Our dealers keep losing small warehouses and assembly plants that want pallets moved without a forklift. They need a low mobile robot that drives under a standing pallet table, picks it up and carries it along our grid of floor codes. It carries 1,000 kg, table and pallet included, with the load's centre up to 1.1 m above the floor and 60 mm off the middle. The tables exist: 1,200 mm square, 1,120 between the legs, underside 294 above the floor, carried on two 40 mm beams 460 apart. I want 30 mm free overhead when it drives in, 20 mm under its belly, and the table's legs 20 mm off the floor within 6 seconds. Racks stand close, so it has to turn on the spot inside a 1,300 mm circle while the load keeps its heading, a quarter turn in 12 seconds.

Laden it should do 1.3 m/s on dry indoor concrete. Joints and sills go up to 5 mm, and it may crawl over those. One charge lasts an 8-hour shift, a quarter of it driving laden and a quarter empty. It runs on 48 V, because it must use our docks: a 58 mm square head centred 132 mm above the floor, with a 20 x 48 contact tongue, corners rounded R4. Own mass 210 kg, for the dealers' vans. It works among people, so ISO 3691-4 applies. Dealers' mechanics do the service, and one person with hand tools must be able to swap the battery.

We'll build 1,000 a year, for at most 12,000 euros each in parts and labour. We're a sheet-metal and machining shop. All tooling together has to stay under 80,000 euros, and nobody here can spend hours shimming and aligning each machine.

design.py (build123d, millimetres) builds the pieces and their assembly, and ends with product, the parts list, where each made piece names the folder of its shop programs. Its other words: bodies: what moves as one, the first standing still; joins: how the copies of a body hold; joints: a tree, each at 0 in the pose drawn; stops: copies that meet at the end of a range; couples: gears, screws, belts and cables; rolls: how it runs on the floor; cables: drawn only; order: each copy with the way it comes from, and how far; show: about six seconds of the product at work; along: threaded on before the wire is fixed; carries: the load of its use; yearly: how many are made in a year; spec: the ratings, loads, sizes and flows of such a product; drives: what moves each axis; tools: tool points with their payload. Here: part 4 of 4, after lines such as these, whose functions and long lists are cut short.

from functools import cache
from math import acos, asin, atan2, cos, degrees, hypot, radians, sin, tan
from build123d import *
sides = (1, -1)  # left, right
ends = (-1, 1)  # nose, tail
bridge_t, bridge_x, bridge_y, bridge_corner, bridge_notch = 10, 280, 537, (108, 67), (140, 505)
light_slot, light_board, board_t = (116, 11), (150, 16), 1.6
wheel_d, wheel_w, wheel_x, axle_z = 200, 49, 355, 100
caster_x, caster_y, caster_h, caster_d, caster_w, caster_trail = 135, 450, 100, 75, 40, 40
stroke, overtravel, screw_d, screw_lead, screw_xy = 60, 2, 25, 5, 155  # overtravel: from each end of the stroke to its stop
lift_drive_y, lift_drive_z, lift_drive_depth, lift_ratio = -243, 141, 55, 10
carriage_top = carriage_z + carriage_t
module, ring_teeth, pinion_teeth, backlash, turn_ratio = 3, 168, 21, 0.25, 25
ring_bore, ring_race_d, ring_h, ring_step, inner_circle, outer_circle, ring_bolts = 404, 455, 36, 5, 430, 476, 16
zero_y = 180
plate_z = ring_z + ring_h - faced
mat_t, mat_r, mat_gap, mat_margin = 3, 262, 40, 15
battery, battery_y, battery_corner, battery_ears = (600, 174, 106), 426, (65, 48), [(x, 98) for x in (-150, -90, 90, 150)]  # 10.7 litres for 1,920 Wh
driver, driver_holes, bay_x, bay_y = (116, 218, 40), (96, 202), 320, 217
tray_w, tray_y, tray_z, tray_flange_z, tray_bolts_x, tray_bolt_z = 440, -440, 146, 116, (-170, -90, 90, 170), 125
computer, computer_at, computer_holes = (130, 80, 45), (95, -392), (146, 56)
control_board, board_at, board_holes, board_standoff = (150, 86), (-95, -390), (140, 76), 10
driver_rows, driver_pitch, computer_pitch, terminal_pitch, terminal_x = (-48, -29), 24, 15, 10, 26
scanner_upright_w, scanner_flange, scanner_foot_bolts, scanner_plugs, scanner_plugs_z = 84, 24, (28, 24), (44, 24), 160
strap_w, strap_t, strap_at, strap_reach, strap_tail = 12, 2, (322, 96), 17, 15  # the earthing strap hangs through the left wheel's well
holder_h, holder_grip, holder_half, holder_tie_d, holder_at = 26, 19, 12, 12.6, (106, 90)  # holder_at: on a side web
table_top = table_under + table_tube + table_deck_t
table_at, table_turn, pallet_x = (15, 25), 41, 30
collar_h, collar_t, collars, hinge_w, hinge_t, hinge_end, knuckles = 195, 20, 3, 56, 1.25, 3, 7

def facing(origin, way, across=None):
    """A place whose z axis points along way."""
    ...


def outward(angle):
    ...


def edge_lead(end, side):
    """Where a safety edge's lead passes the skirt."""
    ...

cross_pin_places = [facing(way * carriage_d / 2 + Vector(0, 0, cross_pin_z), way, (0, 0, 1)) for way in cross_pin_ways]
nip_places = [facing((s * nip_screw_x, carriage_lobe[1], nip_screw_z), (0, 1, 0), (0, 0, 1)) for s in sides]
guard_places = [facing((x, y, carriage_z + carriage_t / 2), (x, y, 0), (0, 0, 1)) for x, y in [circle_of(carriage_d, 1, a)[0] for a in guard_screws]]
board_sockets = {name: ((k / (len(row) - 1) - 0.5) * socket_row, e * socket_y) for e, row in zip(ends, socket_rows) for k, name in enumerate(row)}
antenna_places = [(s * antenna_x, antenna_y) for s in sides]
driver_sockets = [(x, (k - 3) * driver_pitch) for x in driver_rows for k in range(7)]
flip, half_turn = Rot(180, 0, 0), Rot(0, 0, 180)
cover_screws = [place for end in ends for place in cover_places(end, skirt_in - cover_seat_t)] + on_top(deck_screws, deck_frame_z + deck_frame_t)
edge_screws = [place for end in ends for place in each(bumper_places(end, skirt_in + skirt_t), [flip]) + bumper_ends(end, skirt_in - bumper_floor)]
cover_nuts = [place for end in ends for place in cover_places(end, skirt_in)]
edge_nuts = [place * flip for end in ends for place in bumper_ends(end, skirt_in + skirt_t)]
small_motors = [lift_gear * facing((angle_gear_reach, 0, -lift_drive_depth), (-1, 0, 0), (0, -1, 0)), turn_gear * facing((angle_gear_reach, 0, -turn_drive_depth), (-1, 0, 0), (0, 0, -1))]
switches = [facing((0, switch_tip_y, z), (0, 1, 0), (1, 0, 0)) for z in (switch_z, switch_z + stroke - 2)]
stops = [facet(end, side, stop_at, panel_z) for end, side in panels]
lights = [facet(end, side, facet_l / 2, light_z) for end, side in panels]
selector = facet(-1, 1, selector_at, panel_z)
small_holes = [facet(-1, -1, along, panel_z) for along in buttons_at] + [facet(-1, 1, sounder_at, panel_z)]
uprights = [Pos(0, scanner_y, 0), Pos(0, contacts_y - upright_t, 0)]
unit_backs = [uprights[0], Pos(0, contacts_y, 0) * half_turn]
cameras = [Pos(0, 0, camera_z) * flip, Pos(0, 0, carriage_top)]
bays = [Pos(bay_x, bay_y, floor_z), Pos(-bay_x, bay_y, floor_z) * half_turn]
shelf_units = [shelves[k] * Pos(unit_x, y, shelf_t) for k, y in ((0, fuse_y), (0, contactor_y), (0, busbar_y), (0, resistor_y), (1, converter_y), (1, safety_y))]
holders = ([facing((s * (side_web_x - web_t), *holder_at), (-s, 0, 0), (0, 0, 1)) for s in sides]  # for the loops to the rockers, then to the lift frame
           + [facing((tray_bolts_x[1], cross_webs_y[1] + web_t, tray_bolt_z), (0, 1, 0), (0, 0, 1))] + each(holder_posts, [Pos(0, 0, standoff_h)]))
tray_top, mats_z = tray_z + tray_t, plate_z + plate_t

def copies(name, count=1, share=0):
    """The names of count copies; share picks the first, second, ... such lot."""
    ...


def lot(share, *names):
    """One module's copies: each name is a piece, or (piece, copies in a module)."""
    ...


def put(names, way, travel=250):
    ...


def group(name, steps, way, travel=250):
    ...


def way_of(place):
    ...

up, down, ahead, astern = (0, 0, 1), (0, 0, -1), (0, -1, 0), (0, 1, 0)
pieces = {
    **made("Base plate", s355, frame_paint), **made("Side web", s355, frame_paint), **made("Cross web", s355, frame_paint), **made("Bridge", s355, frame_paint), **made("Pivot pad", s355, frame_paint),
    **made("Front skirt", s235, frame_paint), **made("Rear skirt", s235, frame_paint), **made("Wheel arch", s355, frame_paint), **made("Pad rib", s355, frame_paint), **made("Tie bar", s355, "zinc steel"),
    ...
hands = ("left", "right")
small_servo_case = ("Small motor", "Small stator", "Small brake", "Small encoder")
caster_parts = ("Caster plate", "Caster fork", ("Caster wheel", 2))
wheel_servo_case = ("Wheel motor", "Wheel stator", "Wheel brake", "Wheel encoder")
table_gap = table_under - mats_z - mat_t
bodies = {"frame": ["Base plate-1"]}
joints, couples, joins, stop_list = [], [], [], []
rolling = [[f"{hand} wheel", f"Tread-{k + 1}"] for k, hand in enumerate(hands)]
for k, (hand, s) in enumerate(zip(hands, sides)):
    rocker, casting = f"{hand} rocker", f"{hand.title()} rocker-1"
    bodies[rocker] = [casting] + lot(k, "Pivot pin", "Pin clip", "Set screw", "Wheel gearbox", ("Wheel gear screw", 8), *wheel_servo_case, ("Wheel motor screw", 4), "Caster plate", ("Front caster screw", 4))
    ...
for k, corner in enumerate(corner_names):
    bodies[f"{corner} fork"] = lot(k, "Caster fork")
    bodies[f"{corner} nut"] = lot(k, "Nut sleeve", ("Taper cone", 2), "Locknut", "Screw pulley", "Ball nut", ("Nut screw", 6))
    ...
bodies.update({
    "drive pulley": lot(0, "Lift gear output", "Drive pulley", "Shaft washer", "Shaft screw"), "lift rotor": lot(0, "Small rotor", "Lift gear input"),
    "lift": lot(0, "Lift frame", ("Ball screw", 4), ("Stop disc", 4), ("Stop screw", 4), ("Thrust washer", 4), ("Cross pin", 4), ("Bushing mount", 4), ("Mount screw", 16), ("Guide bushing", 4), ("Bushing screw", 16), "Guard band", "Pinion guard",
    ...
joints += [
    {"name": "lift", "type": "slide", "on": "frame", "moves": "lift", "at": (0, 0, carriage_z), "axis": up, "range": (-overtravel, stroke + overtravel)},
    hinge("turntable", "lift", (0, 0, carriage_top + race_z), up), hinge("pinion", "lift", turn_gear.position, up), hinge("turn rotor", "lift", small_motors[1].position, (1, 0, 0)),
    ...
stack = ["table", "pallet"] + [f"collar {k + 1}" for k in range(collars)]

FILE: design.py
joints += [{"name": upper, "type": "slide", "on": lower, "moves": upper, "at": (0, 0, table_top), "axis": up, "range": (0, 100), "loose": True} for lower, upper in zip(stack, stack[1:])]
# One belt turns all four nuts; each is coupled to the lift through its screw, and only the first to the belt
couples += [
    {"follows": "drive pulley", "drive": "front left nut", "between": ["Drive pulley-1", "Screw pulley-1"], "belt": "Belt-1"},
    {"follows": "lift rotor", "drive": "drive pulley", "ratio": lift_ratio, "between": ["Lift gear input-1", "Lift gear output-1"], "unit": True},
    {"follows": "pinion", "drive": "turntable", "ratio": -ring_teeth / pinion_teeth, "between": ["Pinion-1", "Outer race-1"]},
    {"follows": "turn rotor", "drive": "pinion", "ratio": turn_ratio, "between": ["Turn gear input-1", "Turn gear output-1"], "unit": True},
]
# The two proximity switches tell the safety controller of each end of the stroke. Past the lower one the four buffers share the drive's force; past the upper one any one disc stops it
stop_list += [{"joint": "lift", "at": -overtravel, "between": ["Stop disc-1", "Stop buffer-1"]}, {"joint": "lift", "at": stroke + overtravel, "between": ["Stop disc-1", "Nut sleeve-1"]}]

skirts = ("Front skirt-1", "Rear skirt-1")
for k, skirt in enumerate(skirts):
    joins += [[nut, skirt, "weld"] for nut in copies("Cover nut", 4, k)] + [[nut, skirt, "press"] for nut in copies("Edge nut", 2, k)]
joins += [["Nose sill-1", "Front cover-1", "glue"], ["Charge panel-1", "Rear cover-1", "glue"]]  # methacrylate

# MIG fillet welds, stitched along the webs and skirts
joins += [[name, "Base plate-1", "weld"] for name in lot(0, ("Side web", 2), ("Cross web", 4), ("Pivot pad", 2), "Front skirt", "Rear skirt", ("Wheel arch", 2))]
joins += [[web, side, "weld"] for side in copies("Side web", 2) for web in copies("Cross web", 4) + ["Bridge-1"]] + [["Bridge-1", "Cross web-4", "weld"]]
joins += [[arch, skirt, "weld"] for arch in copies("Wheel arch", 2) for skirt in skirts] + [lot(k, "Pivot pad", "Side web") + ["weld"] for k in range(2)]
joins += [[rib, other, "weld"] for k in range(2) for rib in copies("Pad rib", 2, k) for other in lot(k, "Pivot pad", "Side web")]

# ---- Order of assembly
order = [put(["Base plate-1"], up), put(copies("Side web", 2), up), put(copies("Cross web", 4), up), put(["Bridge-1"] + copies("Pivot pad", 2), up), put(copies("Pad rib", 4), up)]
for k, skirt in enumerate(skirts):
    nuts = [*zip(copies("Cover nut", 4, k), cover_nuts[4 * k:]), *zip(copies("Edge nut", 2, k), edge_nuts[2 * k:])]
    order += group(f"skirt {k + 1}", [put([skirt], up)] + [put([nut], way_of(place), 30) for nut, place in nuts], up)
order += [put(copies("Wheel arch", 2), up)]
# Edge trim is a strip that is pushed on along its edge
order += [{"put": [trim], "in_place": "threaded"} for trim in lot(0, ("Web trim", 6), ("Side trim", 2))]
order += [put(["Standoff-9", "Standoff-10"], ahead, 30), put(["Cable holder-4", "Cable holder-5"], ahead, 30), put(["Holder screw-4", "Holder screw-5"], ahead, 50),
          put(["Cable holder-3"], astern, 30), put(["Holder screw-3"], astern, 50)]
for k, end in enumerate(ends):
    order += [put(lot(k, "Safety edge"), (0, end, 0), 500)] + [put([screw], way_of(place), 30) for screw, place in zip(copies("Edge screw", 6, k), edge_screws[6 * k:])]
for k, place in enumerate(stops):
    out = way_of(place)
    way_in = [tuple(-out * 10), (0, -200 if k > 1 else 20, 0), (0, 0, 200)]
    order += [put(lot(k, "Light lens", "Stop legend"), out, 40), {"put": lot(k, "Light board"), "path": way_in}, {"put": copies("Light screw", 2, k), "path": way_in},
              put(lot(k, "Stop button"), out, 40), put(lot(k, "Contact block"), -out, 20)]
order += [put(["Selector-1", "Sounder-1"], way_of(selector), 40), put(["Selector block-1", "Panel nut-5"], -way_of(selector), 30),
          put(lot(0, "Reset button", "Start button", "Pause button", "Brake button"), way_of(small_holes[0]), 40), put(copies("Panel nut", 4), -way_of(small_holes[0]), 30)]
for k in (2, 3):
    order += [put(lot(k, *caster_parts), down), put(copies("Rear caster screw", 4, k - 2), up)]
order += [put(lot(0, ("Lift base dowel", 4), ("Bracket dowel", 4)), up), {"put": ["Earthing strap-1"], "path": [(0, -strap_tail, 0), (0, 0, 250)]}, put(["Strap screw-1"], up)]
for k in range(4):
    order += group(f"swing stop {k + 1}", [put(lot(k, "Swing stop"), up), put(lot(k, "Swing stop nut"), down)], up)
for e in range(2):
    steps = [put(lot(e, "Lift base"), up), put(copies("Stop buffer", 2, e), up)]
    for k in (2 * e, 2 * e + 1):
        steps += group(f"screw unit {k + 1}", [
            put(lot(k, "Screw seat"), up), put(lot(2 * k, "Taper cup", "Taper cone"), up), put(lot(k, "Shaft seal"), up), put(lot(k, "Nut sleeve"), up), put(lot(2 * k + 1, "Taper cup", "Taper cone"), down),
            put(lot(k, "Locknut"), down), put(lot(k, "Screw pulley"), up), put(lot(k, "Ball screw", "Ball nut"), up), put(copies("Nut screw", 6, k), up),
            put(lot(k, "Stop disc"), down), put(lot(k, "Stop screw"), down)], up)
        steps += group(f"guide {k + 1}", [put(lot(k, "Pedestal"), up), put(lot(k, "Guide post"), up)], up)
    order += group(f"lift base {e + 1}", steps + [put(lot(e, ("Seat screw", 8), ("Pedestal screw", 8), ("Post screw", 2)), down)], up) + [put(copies("Lift base screw", 6, e), up)]
for k, (hand, s) in enumerate(zip(hands, sides)):
    out, inward = (s, 0, 0), (-s, 0, 0)
    outer_bush, inner_bush = copies("Pivot bush", 2, k)
    order += [put(lot(k, "Cable holder"), inward, 30), {"put": lot(k, "Holder screw"), "path": [(-s * 42, 0, 0), (0, -60, 0), (0, 0, 200)]}]
    order += group(f"{hand} drive", [
        put(lot(k, "Pivot bracket"), up), {"put": [outer_bush], "path": [(-s * 20, 0, 0), (0, 0, 100)]}, {"put": [inner_bush], "path": [(s * 20, 0, 0), (0, 0, 100)]},
        put([f"{hand.title()} rocker-1"], up), put(lot(k, "Pivot pin"), out),
        put(lot(k, "Pin clip"), inward), put(lot(k, "Set screw"), up), put(lot(k, "Wheel gearbox", "Wheel gear output", "Wheel gear input"), inward), put(copies("Wheel gear screw", 8, k), inward),
        put(lot(k, *wheel_servo_case, "Wheel rotor"), inward), put(copies("Wheel motor screw", 4, k), inward), put(lot(k, *caster_parts), down), put(copies("Front caster screw", 4, k), up)], up)
    order += [put(copies("Bracket screw", 4, k), up), put(lot(k, "Tie bar"), up), put(copies("Tie dowel", 2, k), out, 30), put(copies("Tie screw", 4, k), out, 30)]
    order += group(f"{hand} housing", [put(lot(k, "Wheel housing"), up), put(copies("Housing nut", 2, k), down, 30)], up)
    order += [put(copies("Housing screw", 2, k), up), put(lot(k, "Wheel hub"), out), put(copies("Hub screw", 10, k), out)]
    # The tread is injected round its rim
    order += group(f"{hand} tyre", [put(lot(k, "Wheel rim"), out), {"put": lot(k, "Tread"), "in_place": "poured"}], out) + [put(copies("Rim screw", 6, k), out)]
order += group("lift drive", [
    put(["Drive bracket-1"], up), put(lot(0, "Idler stud", "Idler roller"), up), put(lot(1, "Idler stud", "Idler roller"), up), put(copies("Idler washer", 2), down), put(copies("Idler nut", 2), down),
    *group("lift gear motor", [put(lot(0, "Lift gearbox", "Lift gear output", "Lift gear input"), up), put(lot(0, *small_servo_case, "Small rotor"), (1, 0, 0)), put(copies("Small motor screw", 4), (1, 0, 0))], down),
    put(copies("Lift gear screw", 4), up), put(["Drive pulley-1"], up), put(["Shaft washer-1"], up), put(["Shaft screw-1"], up)], up)
# The endless belt is laid over the pulleys with all four stop discs down, and tensioned by the idlers
order += [put(copies("Drive bracket screw", 4), ahead, 30), {"put": ["Belt-1"], "in_place": "wound"}]
order += [put(copies("Proximity switch", 2), astern, 70), put(["Switch nut-2", "Switch nut-4"], astern, 40), put(["Switch nut-1", "Switch nut-3"], ahead, 50)]
order += group("floor camera", [put(["Camera bracket-1"], up), put(["Camera-1"], down, 40), put(copies("Camera screw", 2), down, 40)], up) + [put(copies("Camera bracket screw", 2), up)]
mounted_units = [group(name, [put([upright], up), put(unit, (0, ends[k], 0)), put(copies("Upright screw", 4, k), (0, -ends[k], 0))], up) + [put(copies("Foot screw", 2, k), up)]
                 for k, (name, upright, unit) in enumerate((("scanner", "Scanner upright-1", ["Scanner-1"]), ("contacts", "Upright-1", ["Contact housing-1"] + copies("Charging contact", 2))))]
order += mounted_units[0]
order += [put(copies("Servo driver", 2), up), put(copies("Standoff", 8), up), put(copies("Shelf", 2), up), put(copies("Shelf screw", 8), up),
          put(lot(0, "Fuse holder", "Contactor", "Minus busbar", "Braking resistor", "Converter", "Safety controller"), up), put(copies("Unit screw", 12), up)]
order += group("front tray", [put(["Front tray-1"], up), put(copies("Board post", 4), down), {"put": ["Tray trim-1"], "in_place": "threaded"}, put(["Control board-1", "Computer-1"] + copies("Antenna", 2), up),
                              put(lot(0, ("Board screw", 4), ("Computer screw", 4)), up), put(copies("Antenna nut", 2), down)], up)
order += [{"put": [screw], "path": [(0, -13, 0), (x / abs(x) * (tray_w / 2 + 10) - x, 0, 0), (0, 0, 200)]} for screw, x in sorted(zip(copies("Tray screw", 4), tray_bolts_x), key=lambda pair: abs(pair[1]))]
for k in range(4):
    order += group(f"bushing {k + 1}", [put(lot(k, "Bushing mount"), up), put(lot(k, "Guide bushing"), down), put(copies("Bushing screw", 4, k), down)], up)
order += [put(copies("Thrust washer", 4), up)]
order += group("lift frame", [
    put(["Lift frame-1"], up), put(["Switch flag-1"], down), put(copies("Flag screw", 2), down),
    *group("turn drive", [put(lot(0, "Turn gearbox", "Turn gear output", "Turn gear input"), up), put(lot(1, *small_servo_case, "Small rotor"), (1, 0, 0)), put(copies("Small motor screw", 4, 1), (1, 0, 0))], down),
    put(copies("Turn gear screw", 4) + ["Camera-2", "Proximity switch-3"], up), put(copies("Camera screw", 2, 1) + ["Switch nut-6"], up), put(["Switch nut-5"], down)], up)
# The bushings slide on their posts, and are drawn up to the lift frame where they have found their place. The guard band shuts the cross pins in.
order += [put([pin], way_of(place), 100) for pin, place in zip(copies("Cross pin", 4), cross_pin_places)] + [put(copies("Mount screw", 16), up), put(["Guard band-1"], up), put(["Pinion guard-1"], astern)]
order += [put([screw], way_of(place), 30) for screw, place in zip(copies("Guard screw", 8), guard_places + nip_places)]
# The harness is laid and plugged in before the deck frame goes over it
order += [put(copies("Deck post", 8), up), put(["Deck frame-1"], up), put(copies("Deck frame screw", 8), up)]
order += [put(["Inner race-1", "Outer race-1"], up), put(copies("Race screw", ring_bolts) + ["Pinion-1"], up), put(["Shaft washer-2"], up), put(["Shaft screw-2"], up)]
order += group("plate", [put(["Top plate-1"], up), put(copies("Plate mat", 4), up), put(["Zero target-1"], down)], up) + [put(copies("Plate screw", ring_bolts), up)]
# The battery goes in and out at the tail, under the lowered plate
order += [{"put": ["Battery-1"], "path": [(0, 0, 24), (0, 300, 0)]}, put(copies("Battery screw", 4), up)] + mounted_units[1]
order += group("nose", [put(["Front cover-1"], up), put(["Nose sill-1"], down)], ahead, 600) + group("tail", [put(["Rear cover-1"], up), put(["Charge panel-1"], ahead, 60), put(copies("Deck pad", 4), down)], astern, 600)
order += [put([screw], way_of(place), 30) for screw, place in zip(copies("Cover screw", 12), cover_screws)]
order += [put(["Table-1"], up, 400)]
order += [put(["Pallet-1"], up)] + [put(lot(k, "Collar", ("Collar hinge", 4)), up) for k in range(collars)]

# ---- Harness
# 48 V: battery (40 Ah, 80 A, 200 A for 10 s) > main fuse (100 A) > contactor > each servo driver; minus from the battery over the busbar to both drivers and the converter; all 16 mm2 but the converter's, which is thinner.
#   The selector is off, manual or automatic. One of its contacts wakes the battery's own main switch, so that off leaves everything dead.
#   Wheel driver (left bay): two 750 W motors, 20 A rated, limited to 40 A driving and 21 A braking, 2.5 mm2, each with its brake in the motor's cable and its own encoder cable; braking resistor, 2.4 kW at 54 V.
#   Lift driver (right bay): lift and turn motors, 400 W, 11 A rated, limited to 14 A and 22 A, 1.5 mm2, wired likewise. The lift moves only at a standstill; all else at its peak draws 110 A.
#   Charging contacts > battery's charge switch, 30 A, 6 mm2; they are dead until the robot has docked.
# 24 V: branch fuse (10 A), ahead of the contactor, > converter (8 A) > safety controller (1.5 A, with scanner and contactor coil), computer (1.5 A, with both cameras),
#   control board (0.5 A) and each driver's logic and brakes (1.5 A). So encoders, CAN and brake release stay alive while the contactor is open.
#   Control board: start and pause buttons, the turntable's zero switch, sounder and four lights.
#   Only leads of one pin-out share a plug: supply JST VH 2, CAN PH 3, buttons XH 4, zero switch XH 3, lights and sounder XH 2.
#   The brake button goes straight to the wheel driver's release input, so that the robot can be pushed without its computer; a flat battery keeps a reserve for that.
# Stop circuit: four stop buttons, two safety edges, scanner, selector, reset button, both lift switches, and the encoders of both wheels and the turntable (passed on by their drivers) > safety controller.
#   A stop is category 1: the drivers ramp down at 1 m/s2 under the speed monitor; then come safe torque off and the contactor, and the brakes close without power.
#   The scanner's field grows with the speed. Astern and on the spot, where only the edges guard, the monitor allows 0.1 m/s. A lift that leaves its switch unbidden stops the robot.
#   Nothing sees the table's legs astern. So the monitor adds the body's turn to the turntable's and allows the plate 6 deg/s over the floor: 0.09 m/s at the legs, 1 J, and 2 mm to stop.
#   Once the lift has left its lower switch, the controller bars driving astern, and turning the load without a safe signal that people are shut out.
#   That signal comes from the site through the computer and CAN, in a safety protocol.
# CAN: computer > control board > safety controller > lift driver > wheel driver > battery.
# Red and black 48 V leads are single cores; every other cable has all the cores of its device. The leads of stop buttons and selector end on their contact blocks.
# Each loop to a moving body starts at a cable holder. The fixed runs are tied into looms along the frame; those ties and the plugs' shells are not drawn

def on(place, x=0, y=0, z=0):
    return (place * Pos(x, y, z)).position


def laid(body, d, corners):
    """A run from corner to corner, bent at each to a radius of 3.2 d."""
    corners = [Vector(c) for c in corners]
    ways = [(b - a).normalized() for a, b in zip(corners, corners[1:])]
    points = [(corners[0], ways[0])]
    for corner, a, b in zip(corners[1:], ways, ways[1:]):
        half, r = radians(a.get_angle(b)) / 2, 3.2 * d
        points += [(corner - a * r * tan(half), a), (corner + (b - a).normalized() * r * (1 / cos(half) - 1), (a + b).normalized()), (corner + b * r * tan(half), b)]
    points.append((corners[-1], ways[-1]))
    apart = [point for point, following in zip(points, points[1:]) if (following[0] - point[0]).dot(point[1]) > 1]
    return [[body, tuple(at), tuple(way)] for at, way in apart + points[-1:]]


def cable(d, colour, start, lead, *way, to=None):
    """From one socket to another; a socket's z axis points along its cable. way: the corners, the straight lead into the last socket, and that socket.
    to: a moving body and the corners on it; the cable hangs free from the last socket, which is then a tie, to that body."""
    *corners, last_lead, end = way
    run = [start.position, on(start, z=lead), *corners, on(end, z=last_lead), end.position]
    return {"d": d, "finish": colour + " rubber", "through": laid("frame", d, run) + (laid(to[0], d, to[1:]) if to else [])}


def port(unit, at, way):
    return unit * facing(at, way)


def stud(unit, x, z, angle, r=7):
    """A lug on a round stud; at the angle 0 its cable leaves toward -y."""
    return port(unit, Vector(x, 0, z) + outward(angle) * r, outward(angle))


def battery_socket(k):
    return facing((battery[0] / 2 + 12, battery_y + 30 * (k % 3) - 60, caster_h + bridge_t + 54 + 24 * (k // 3)), (1, 0, 0))


def driver_socket(bay, k):
    return bays[bay] * Pos(*driver_sockets[k], driver[2] + 6)


def busbar_stud(k):
    return busbar * Pos((k - 1.5) * 17, 0, 26)


def converter_terminal(k):
    return converter * Pos(-terminal_x, (k - 3) * (terminal_pitch + 2), 46)


def safety_terminal(k):
    return safety * Pos(sides[k // 10] * terminal_x, (k % 10 - 4.5) * terminal_pitch, 40)


def computer_socket(k):
    return facing((computer_at[0] + (k - 3.5) * computer_pitch, computer_at[1] + computer[1] / 2, tray_top + 21), astern)


def board_socket(name):
    return Pos(*board_at, tray_z + board_standoff) * Pos(*board_sockets[name], board_t + 6)


def tie(holder, side, way):
    return port(holders[holder], (side * holder_half, 0, holder_h), (0, way, 0))


def behind(place, depth, u=0, v=0):
    return place * Pos(u, v, -depth) * flip


fuse, contactor, busbar, resistor, converter, safety = shelf_units
wheel_loops = [(f"{hand} rocker", (s * 168, 50, axle_z), (s * 160, 50, axle_z)) for hand, s in zip(hands, sides)]
encoder_loops = [(f"{hand} rocker", (s * 165, 73, 82), (s * 114, 73, 96), (s * 114, 52, 96)) for hand, s in zip(hands, sides)]
turn_loop = ("lift", (130, 243, 112), (139.5, 243, 112))
turn_encoder_loop = ("lift", (110, 220, 92), (182, 220, 112), (182, 241.5, 112))
zero_loop = ("lift", (-20, zero_y, 80), (0, zero_y, 80), (0, zero_y, plate_z - 69))
camera_loop = ("lift", (80, -65, 104), (110, -65, 104), (110, -65, carriage_top + 11), (0, -65, carriage_top + 11), on(cameras[1], 0, -25, 11))
cables = [
    # 48 V
    cable(8, "red", battery_socket(3), 64, 20, stud(fuse, 26, 30, 180)),  # battery to fuse
    cable(8, "red", stud(fuse, -26, 30, 180), 32, (360, 328, 176), (400, 288, 176), 16, stud(contactor, 18, 66, 180)),  # fuse to contactor
    cable(8, "red", stud(contactor, -18, 66, 0), 34, 59, driver_socket(0, 9)),  # contactor to wheel driver
    cable(8, "red", stud(contactor, -18, 66, 270), 41, (284, 232, 132), (196, 232, 44), (-176, 232, 44), (-176, 280, 92), (-252, 280, 168), 91, driver_socket(1, 9)),  # contactor to lift driver
    cable(8, "black", battery_socket(0), 48, (360, 332, 196), 60, busbar_stud(2)),  # battery minus to busbar
    cable(8, "black", busbar_stud(1), 32, (300, 144, 168), 63, driver_socket(0, 0)),  # minus to wheel driver
    cable(8, "black", busbar_stud(0), 44, (260, 184, 180), (260, 288, 76), (228, 288, 44), (-224, 288, 44), (-256, 288, 76), (-256, 252, 112), 35, driver_socket(1, 10)),  # minus to lift driver
    cable(4, "red", port(fuse, (0, 0, 30), up), 16, (312, 324, 156), (232, 324, 156), (232, 324, 116), (-196, 324, 116), (-196, 256, 184), 28, converter_terminal(6)),  # branch fuse to converter
    cable(4, "black", busbar_stud(3), 48, (352, 208, 184), (268, 208, 184), (228, 208, 144), (-216, 208, 144), (-256, 208, 184), 28, converter_terminal(5)),  # minus to converter
    cable(8, "white", driver_socket(0, 2), 15, (272, 160, 124), 16, port(resistor, (-34, -12, 13), (-1, 0, 0))),  # braking resistor
    cable(6, "red", port(unit_backs[1], (-40, -17, 145), (-1, 0, 0)), 124, (184, 520, 144), (216, 520, 144), (216, 520, 92), (304, 432, 92), (340, 432, 128), 28, battery_socket(1)),  # charge plus
    cable(6, "black", port(unit_backs[1], (-40, -17, 128), (-1, 0, 0)), 116, (178, 520, 128), (208, 520, 128), (208, 520, 84), (344, 384, 84), (344, 384, 144), 32, battery_socket(5)),  # charge minus
    # Motors with their brakes, and encoders
    cable(12, "orange", driver_socket(0, 5), 83, (216, 208, 160), 42, tie(0, 1, 1), to=wheel_loops[0]),  # left wheel motor
    cable(6, "green", driver_socket(0, 3), 23, (216, 160, 100), 30, tie(0, -1, 1), to=encoder_loops[0]),  # left wheel encoder
    cable(12, "orange", driver_socket(0, 10), 107, (232, 276, 184), (232, 276, 44), (-216, 276, 44), 114, tie(1, 1, -1), to=wheel_loops[1]),  # right wheel motor
    cable(6, "green", driver_socket(0, 4), 23, (228, 240, 100), (228, 240, 36), (-184, 240, 36), (-184, 200, 76), 62, tie(1, -1, -1), to=encoder_loops[1]),  # right wheel encoder
    cable(10, "orange", driver_socket(1, 3), 39, (-272, 128, 116), (-212, 128, 56), (-164, 80, 56), (88, 80, 56), (88, -80, 56), (88, -148, 124),
          20, port(small_motors[0], (-11, 40, -97.5), (-1, 0, 0))),  # lift motor
    cable(6, "green", driver_socket(1, 6), 23, (-228, 144, 100), (-204, 144, 76), (-204, 108, 76), (-204, 72, 40), (84, 72, 40), (220, -64, 40), (220, -148, 124),
          51, port(small_motors[0], (-8, 37, -127.5), (-1, 0, 0))),  # lift encoder
    cable(10, "orange", driver_socket(1, 1), 87, (-200, 264, 164), (-172, 264, 136), 50, tie(4, 1, 1), to=turn_loop),  # turn motor
    cable(6, "green", driver_socket(1, 0), 91, (-136, 288, 168), 46, tie(4, -1, 1), to=turn_encoder_loop),  # turn encoder
    # 24 V
    cable(5, "blue", converter_terminal(0), 20, 26, safety_terminal(16)),  # safety controller
    cable(5, "blue", converter_terminal(3), 20, (-260, 164, 176), (-228, 164, 144), (-228, 104, 144), (-152, 104, 144), (-92, 104, 84), (-92, -320, 84), (-32, -320, 84),
          32, computer_socket(1)),  # computer
    cable(5, "blue", converter_terminal(2), 20, (-236, 176, 176), (-236, 176, 88), (-236, 156, 68), (-164, 84, 68), (-92, 84, 68), (-92, -88, 68), (-112, -88, 88), (-112, -124, 124),
          (-112, -256, 124), (-112, -320, 188), 24, board_socket("supply")),  # control board
    cable(5, "blue", converter_terminal(1), 28, (-188, 324, 184), (-188, 324, 136), (232, 324, 136), (232, 288, 100), 23, driver_socket(0, 6)),  # wheel driver's logic and brakes
    cable(5, "blue", converter_terminal(4), 40, (-324, 192, 196), 87, driver_socket(1, 11)),  # lift driver's logic and brakes
    cable(4, "blue", driver_socket(0, 8), 27, (292, 132, 104), (244, 132, 56), (192, 80, 56), (172, 80, 36), (-212, 80, 36), (-212, -64, 36), (-212, -84, 56), (-212, -368, 52), (-244, -404, 52),
          20, behind(small_holes[3], 28)),  # brake button
    # Stop circuit
    cable(4, "yellow", safety_terminal(14), 18, (-292, 296, 168), (-292, 296, 116), (-220, 296, 44), (204, 296, 44), 64, stud(contactor, 0, 17, 225, 24)),  # contactor coil
    cable(5, "yellow", safety_terminal(11), 22, (-184, 296, 172), (-184, 324, 144), (216, 324, 144), (232, 324, 160), 83, driver_socket(0, 12)),  # quick stop and safe torque off, wheels
    cable(5, "yellow", safety_terminal(4), 22, 95, driver_socket(1, 8)),  # quick stop and safe torque off, lift and turntable
    cable(5, "yellow", safety_terminal(19), 22, (-236, 216, 172), (-236, 216, 48), (220, 216, 48), (248, 188, 48), (248, 188, 104), 27, driver_socket(0, 7)),  # left wheel's speed
    cable(5, "yellow", safety_terminal(18), 22, (-236, 224, 172), (-236, 224, 44), (232, 224, 44), (232, 168, 100), 23, driver_socket(0, 1)),  # right wheel's speed
    cable(5, "yellow", safety_terminal(2), 52, 125, driver_socket(1, 13)),  # turntable's speed
    cable(6, "yellow", safety_terminal(15), 30, (-256, 256, 180), (-256, 144, 68), (-212, 100, 67), (-212, 72, 40), (-100, -40, 40), (-100, -92, 92), (-100, -324, 92), (-32, -324, 160),
          110, port(uprights[0], (-8, 0, scanner_plugs_z), astern)),  # scanner
    cable(5, "yellow", safety_terminal(17), 22, (-292, 236, 172), (-256, 236, 136), (-256, 156, 56), (-164, 64, 56), (-148, 64, 40), (80, 64, 40), (212, -68, 40), (212, -88, 60), (212, -344, 60),
          (332, -344, 60), 12, behind(stops[0], 45)),  # front left stop
    cable(5, "yellow", safety_terminal(13), 38, (-256, 276, 188), (-256, 144, 56), (-220, 108, 56), (-220, 84, 56), (-220, 68, 40), (-220, -68, 40), (-220, -88, 60), (-220, -344, 60),
          (-332, -344, 60), 12, behind(stops[1], 45)),  # front right stop
    cable(5, "yellow", safety_terminal(10), 22, (-236, 304, 172), (-236, 304, 40), (216, 304, 40), 112, behind(stops[2], 45)),  # rear left stop
    cable(5, "yellow", safety_terminal(0), 30, (-332, 304, 180), 12, behind(stops[3], 45)),  # rear right stop
    cable(4, "yellow", safety_terminal(6), 26, (-260, 244, 176), (-260, 160, 92), (-192, 92, 92), (-192, 92, 60), (-216, 68, 60), (-236, 68, 40), (-236, -72, 40), (-212, -72, 64), (-212, -344, 64),
          (-236, -344, 40), 134, behind(edge_lead(-1, -1), 0)),  # front edge
    cable(4, "yellow", safety_terminal(1), 30, (-376, 376, 180), 26, behind(edge_lead(1, -1), 0)),  # rear edge
    cable(4, "yellow", safety_terminal(8), 42, (-256, 224, 192), (-256, 164, 132), (-256, 164, 92), (-184, 92, 92), (-184, 92, 60), (-208, 68, 60), (-208, 48, 40), (-208, -60, 40), (-208, -80, 60),
          (-208, -364, 60), (-252, -400, 60), 40, behind(small_holes[0], 28)),  # reset button
    cable(4, "yellow", safety_terminal(9), 26, (-344, 184, 176), (-236, 184, 176), (-236, 184, 84), (-236, 164, 64), (-160, 88, 64), (-88, 88, 64), (-88, -100, 64), (208, -100, 64), (208, -364, 64),
          (264, -420, 64), 24, behind(selector, 45, -7)),  # selector
    cable(4, "yellow", safety_terminal(7), 58, (-228, 236, 208), (-228, 160, 140), (-172, 104, 140), (-124, 104, 92), (-60, 40, 92), (-44, 40, 76), 19, behind(switches[0], 62)),  # lift down
    cable(4, "yellow", safety_terminal(3), 46, (-228, 276, 196), (-228, 220, 140), (-228, 172, 140), (-160, 104, 140), (-112, 104, 92), (-44, 36, 92), 23, behind(switches[1], 62)),  # lift up
    # Data
    cable(5, "purple", computer_socket(3), 28, (60, -324, 200), 36, board_socket("computer")),  # CAN to control board
    cable(5, "purple", board_socket("bus"), 20, (-84, -312, 184), (-84, -204, 76), (-84, -160, 76), (-108, -136, 76), (-88, -116, 76), (-88, 112, 76), (-144, 112, 132), (-228, 112, 132),
          (-228, 220, 132), (-228, 284, 196), 46, safety_terminal(12)),  # CAN to safety controller
    cable(5, "purple", safety_terminal(5), 30, (-324, 256, 180), 103, driver_socket(1, 7)),  # CAN to lift driver
    cable(5, "purple", driver_socket(1, 2), 23, (-240, 208, 100), (-240, 208, 48), (200, 208, 48), (264, 208, 112), 35, driver_socket(0, 11)),  # CAN to wheel driver
    cable(5, "purple", driver_socket(0, 13), 23, (368, 364, 100), 56, battery_socket(2)),  # CAN to battery
    cable(5, "grey", computer_socket(2), 24, (48, -328, 196), (8, -368, 196), 54, port(uprights[0], (8, 0, scanner_plugs_z), astern)),  # scanner
    cable(5, "grey", computer_socket(4), 56, (104, -244, 120), (0, -140, 120), (0, -92, 72), 15, port(cameras[0], (0, 25, 12), astern)),  # floor camera
    cable(5, "grey", computer_socket(6), 88, (132, -264, 124), (-28, -104, 124), (-84, -104, 68), (-128, -60, 68), 38, tie(2, 1, -1), to=camera_loop),  # load camera
    cable(3, "black", computer_socket(5), 72, (192, -280, 96), 42, facing((*antenna_places[0], tray_top - 12), down)),  # left antenna
    cable(3, "black", computer_socket(0), 24, (-32, -328, 96), 42, facing((*antenna_places[1], tray_top - 12), down)),  # right antenna
    # Switches, buttons and lights
    cable(4, "grey", board_socket("zero switch"), 24, (-104, -320, 188), (-104, -232, 100), (-104, -88, 100), (-92, -76, 100), (-92, 156, 100), (-92, 200, 144), (-188, 200, 144), 18, tie(3, -1, 1),
          to=zero_loop),  # turntable at zero
    cable(4, "grey", board_socket("buttons"), 16, (-196, -424, 180), 28, behind(small_holes[1], 28, 0, -3)),  # start button
    cable(3, "grey", behind(small_holes[1], 28, 0, 3), 14, 14, behind(small_holes[2], 28, 0, 3)),  # on to the pause button
    cable(4, "grey", battery_socket(4), 16, (328, 380, 172), (328, 316, 172), (228, 216, 172), (228, 108, 64), (212, 92, 64), (212, 68, 40), (212, -44, 40), (212, -76, 72), (212, -372, 72),
          (252, -412, 72), 20, behind(selector, 45, 7)),  # selector to the battery
    cable(4, "grey", board_socket("sounder"), 16, (-72, -448, 180), (-72, -448, 148), (192, -448, 148), 32, behind(small_holes[4], 28)),  # sounder
    cable(4, "grey", board_socket("front left light"), 16, (-48, -444, 180), (-20, -444, 152), (196, -444, 152), (256, -444, 92), (276, -424, 92), 32, behind(lights[0], 11)),  # front left light
    cable(4, "grey", board_socket("front right light"), 24, (-176, -424, 188), (-188, -436, 188), 20, behind(lights[1], 11)),  # front right light
    cable(4, "grey", board_socket("rear left light"), 16, (-96, -280, 180), (-96, -280, 100), (-96, -80, 100), (-48, -80, 100), (12, -80, 40), (112, 20, 40), (112, 36, 56), (256, 180, 56),
          (256, 352, 56), 108, behind(lights[2], 11)),  # rear left light
    cable(4, "grey", board_socket("rear right light"), 36, (-88, -320, 200), (-88, -224, 104), (-88, -96, 104), (-88, -84, 92), (-88, 56, 92), (-132, 100, 92), (-172, 100, 52), (-256, 184, 52),
          (-256, 348, 52), 108, behind(lights[3], 11)),  # rear right light
]

product = {
    "name": "Low-profile pallet AMR, 1,000 kg", "yearly": 1000,
    "pieces": pieces, "bodies": bodies, "joins": joins, "joints": joints, "couples": couples, "stops": stop_list, "order": order, "cables": cables,
    # Wheel: 2.39 N m x 20 x 0.85. Lift: 1.27 N m x 20 on a lead of 5, x 0.7. Turntable: 1.27 N m x 200 x 0.8.
    # The drivers limit the peaks: the wheels' to 80 N m driving, for the rear casters, and 60 braking, for tall loads, the lift's to what the belt and one stop disc bear, the turntable's to what its gearbox bears.
    # The speeds are the motors' own; the safety controller limits them where the scanner does not see.
    "drives": [*[{"joint": f"{hand} wheel", "by": lot(k, "Wheel stator", "Wheel rotor"), "rated": 41, "peak": 80, "speed": 860, "brake": True} for k, hand in enumerate(hands)],
               {"joint": "lift", "by": lot(0, "Small stator", "Small rotor"), "rated": 22000, "peak": 28000, "speed": 12, "brake": True},
               {"joint": "turntable", "by": lot(1, "Small stator", "Small rotor"), "rated": 200, "peak": 400, "speed": 90, "brake": True}],
    "tools": [{"on": "Top plate-1", "at": (0, 0, mats_z + mat_t), "payload_kg": 1000}],
    "rolls": {"along": ahead, "wheels": rolling},
    "carries": [{"on": copies("Plate mat", 4), "newtons": 9810}],
    "show": [{"light": True, "seconds": 0.3}, {"move": {"lift": table_gap, "table": -table_gap}, "seconds": 1.2}, {"move": {"lift": stroke}, "seconds": 1},
             {"move": {"turntable": -table_turn}, "seconds": 1.5}, {"move": {"roll": 900}, "seconds": 2}],
    "spec": {"grams": 210000, "volts": 48, "run_hours": 8},
}
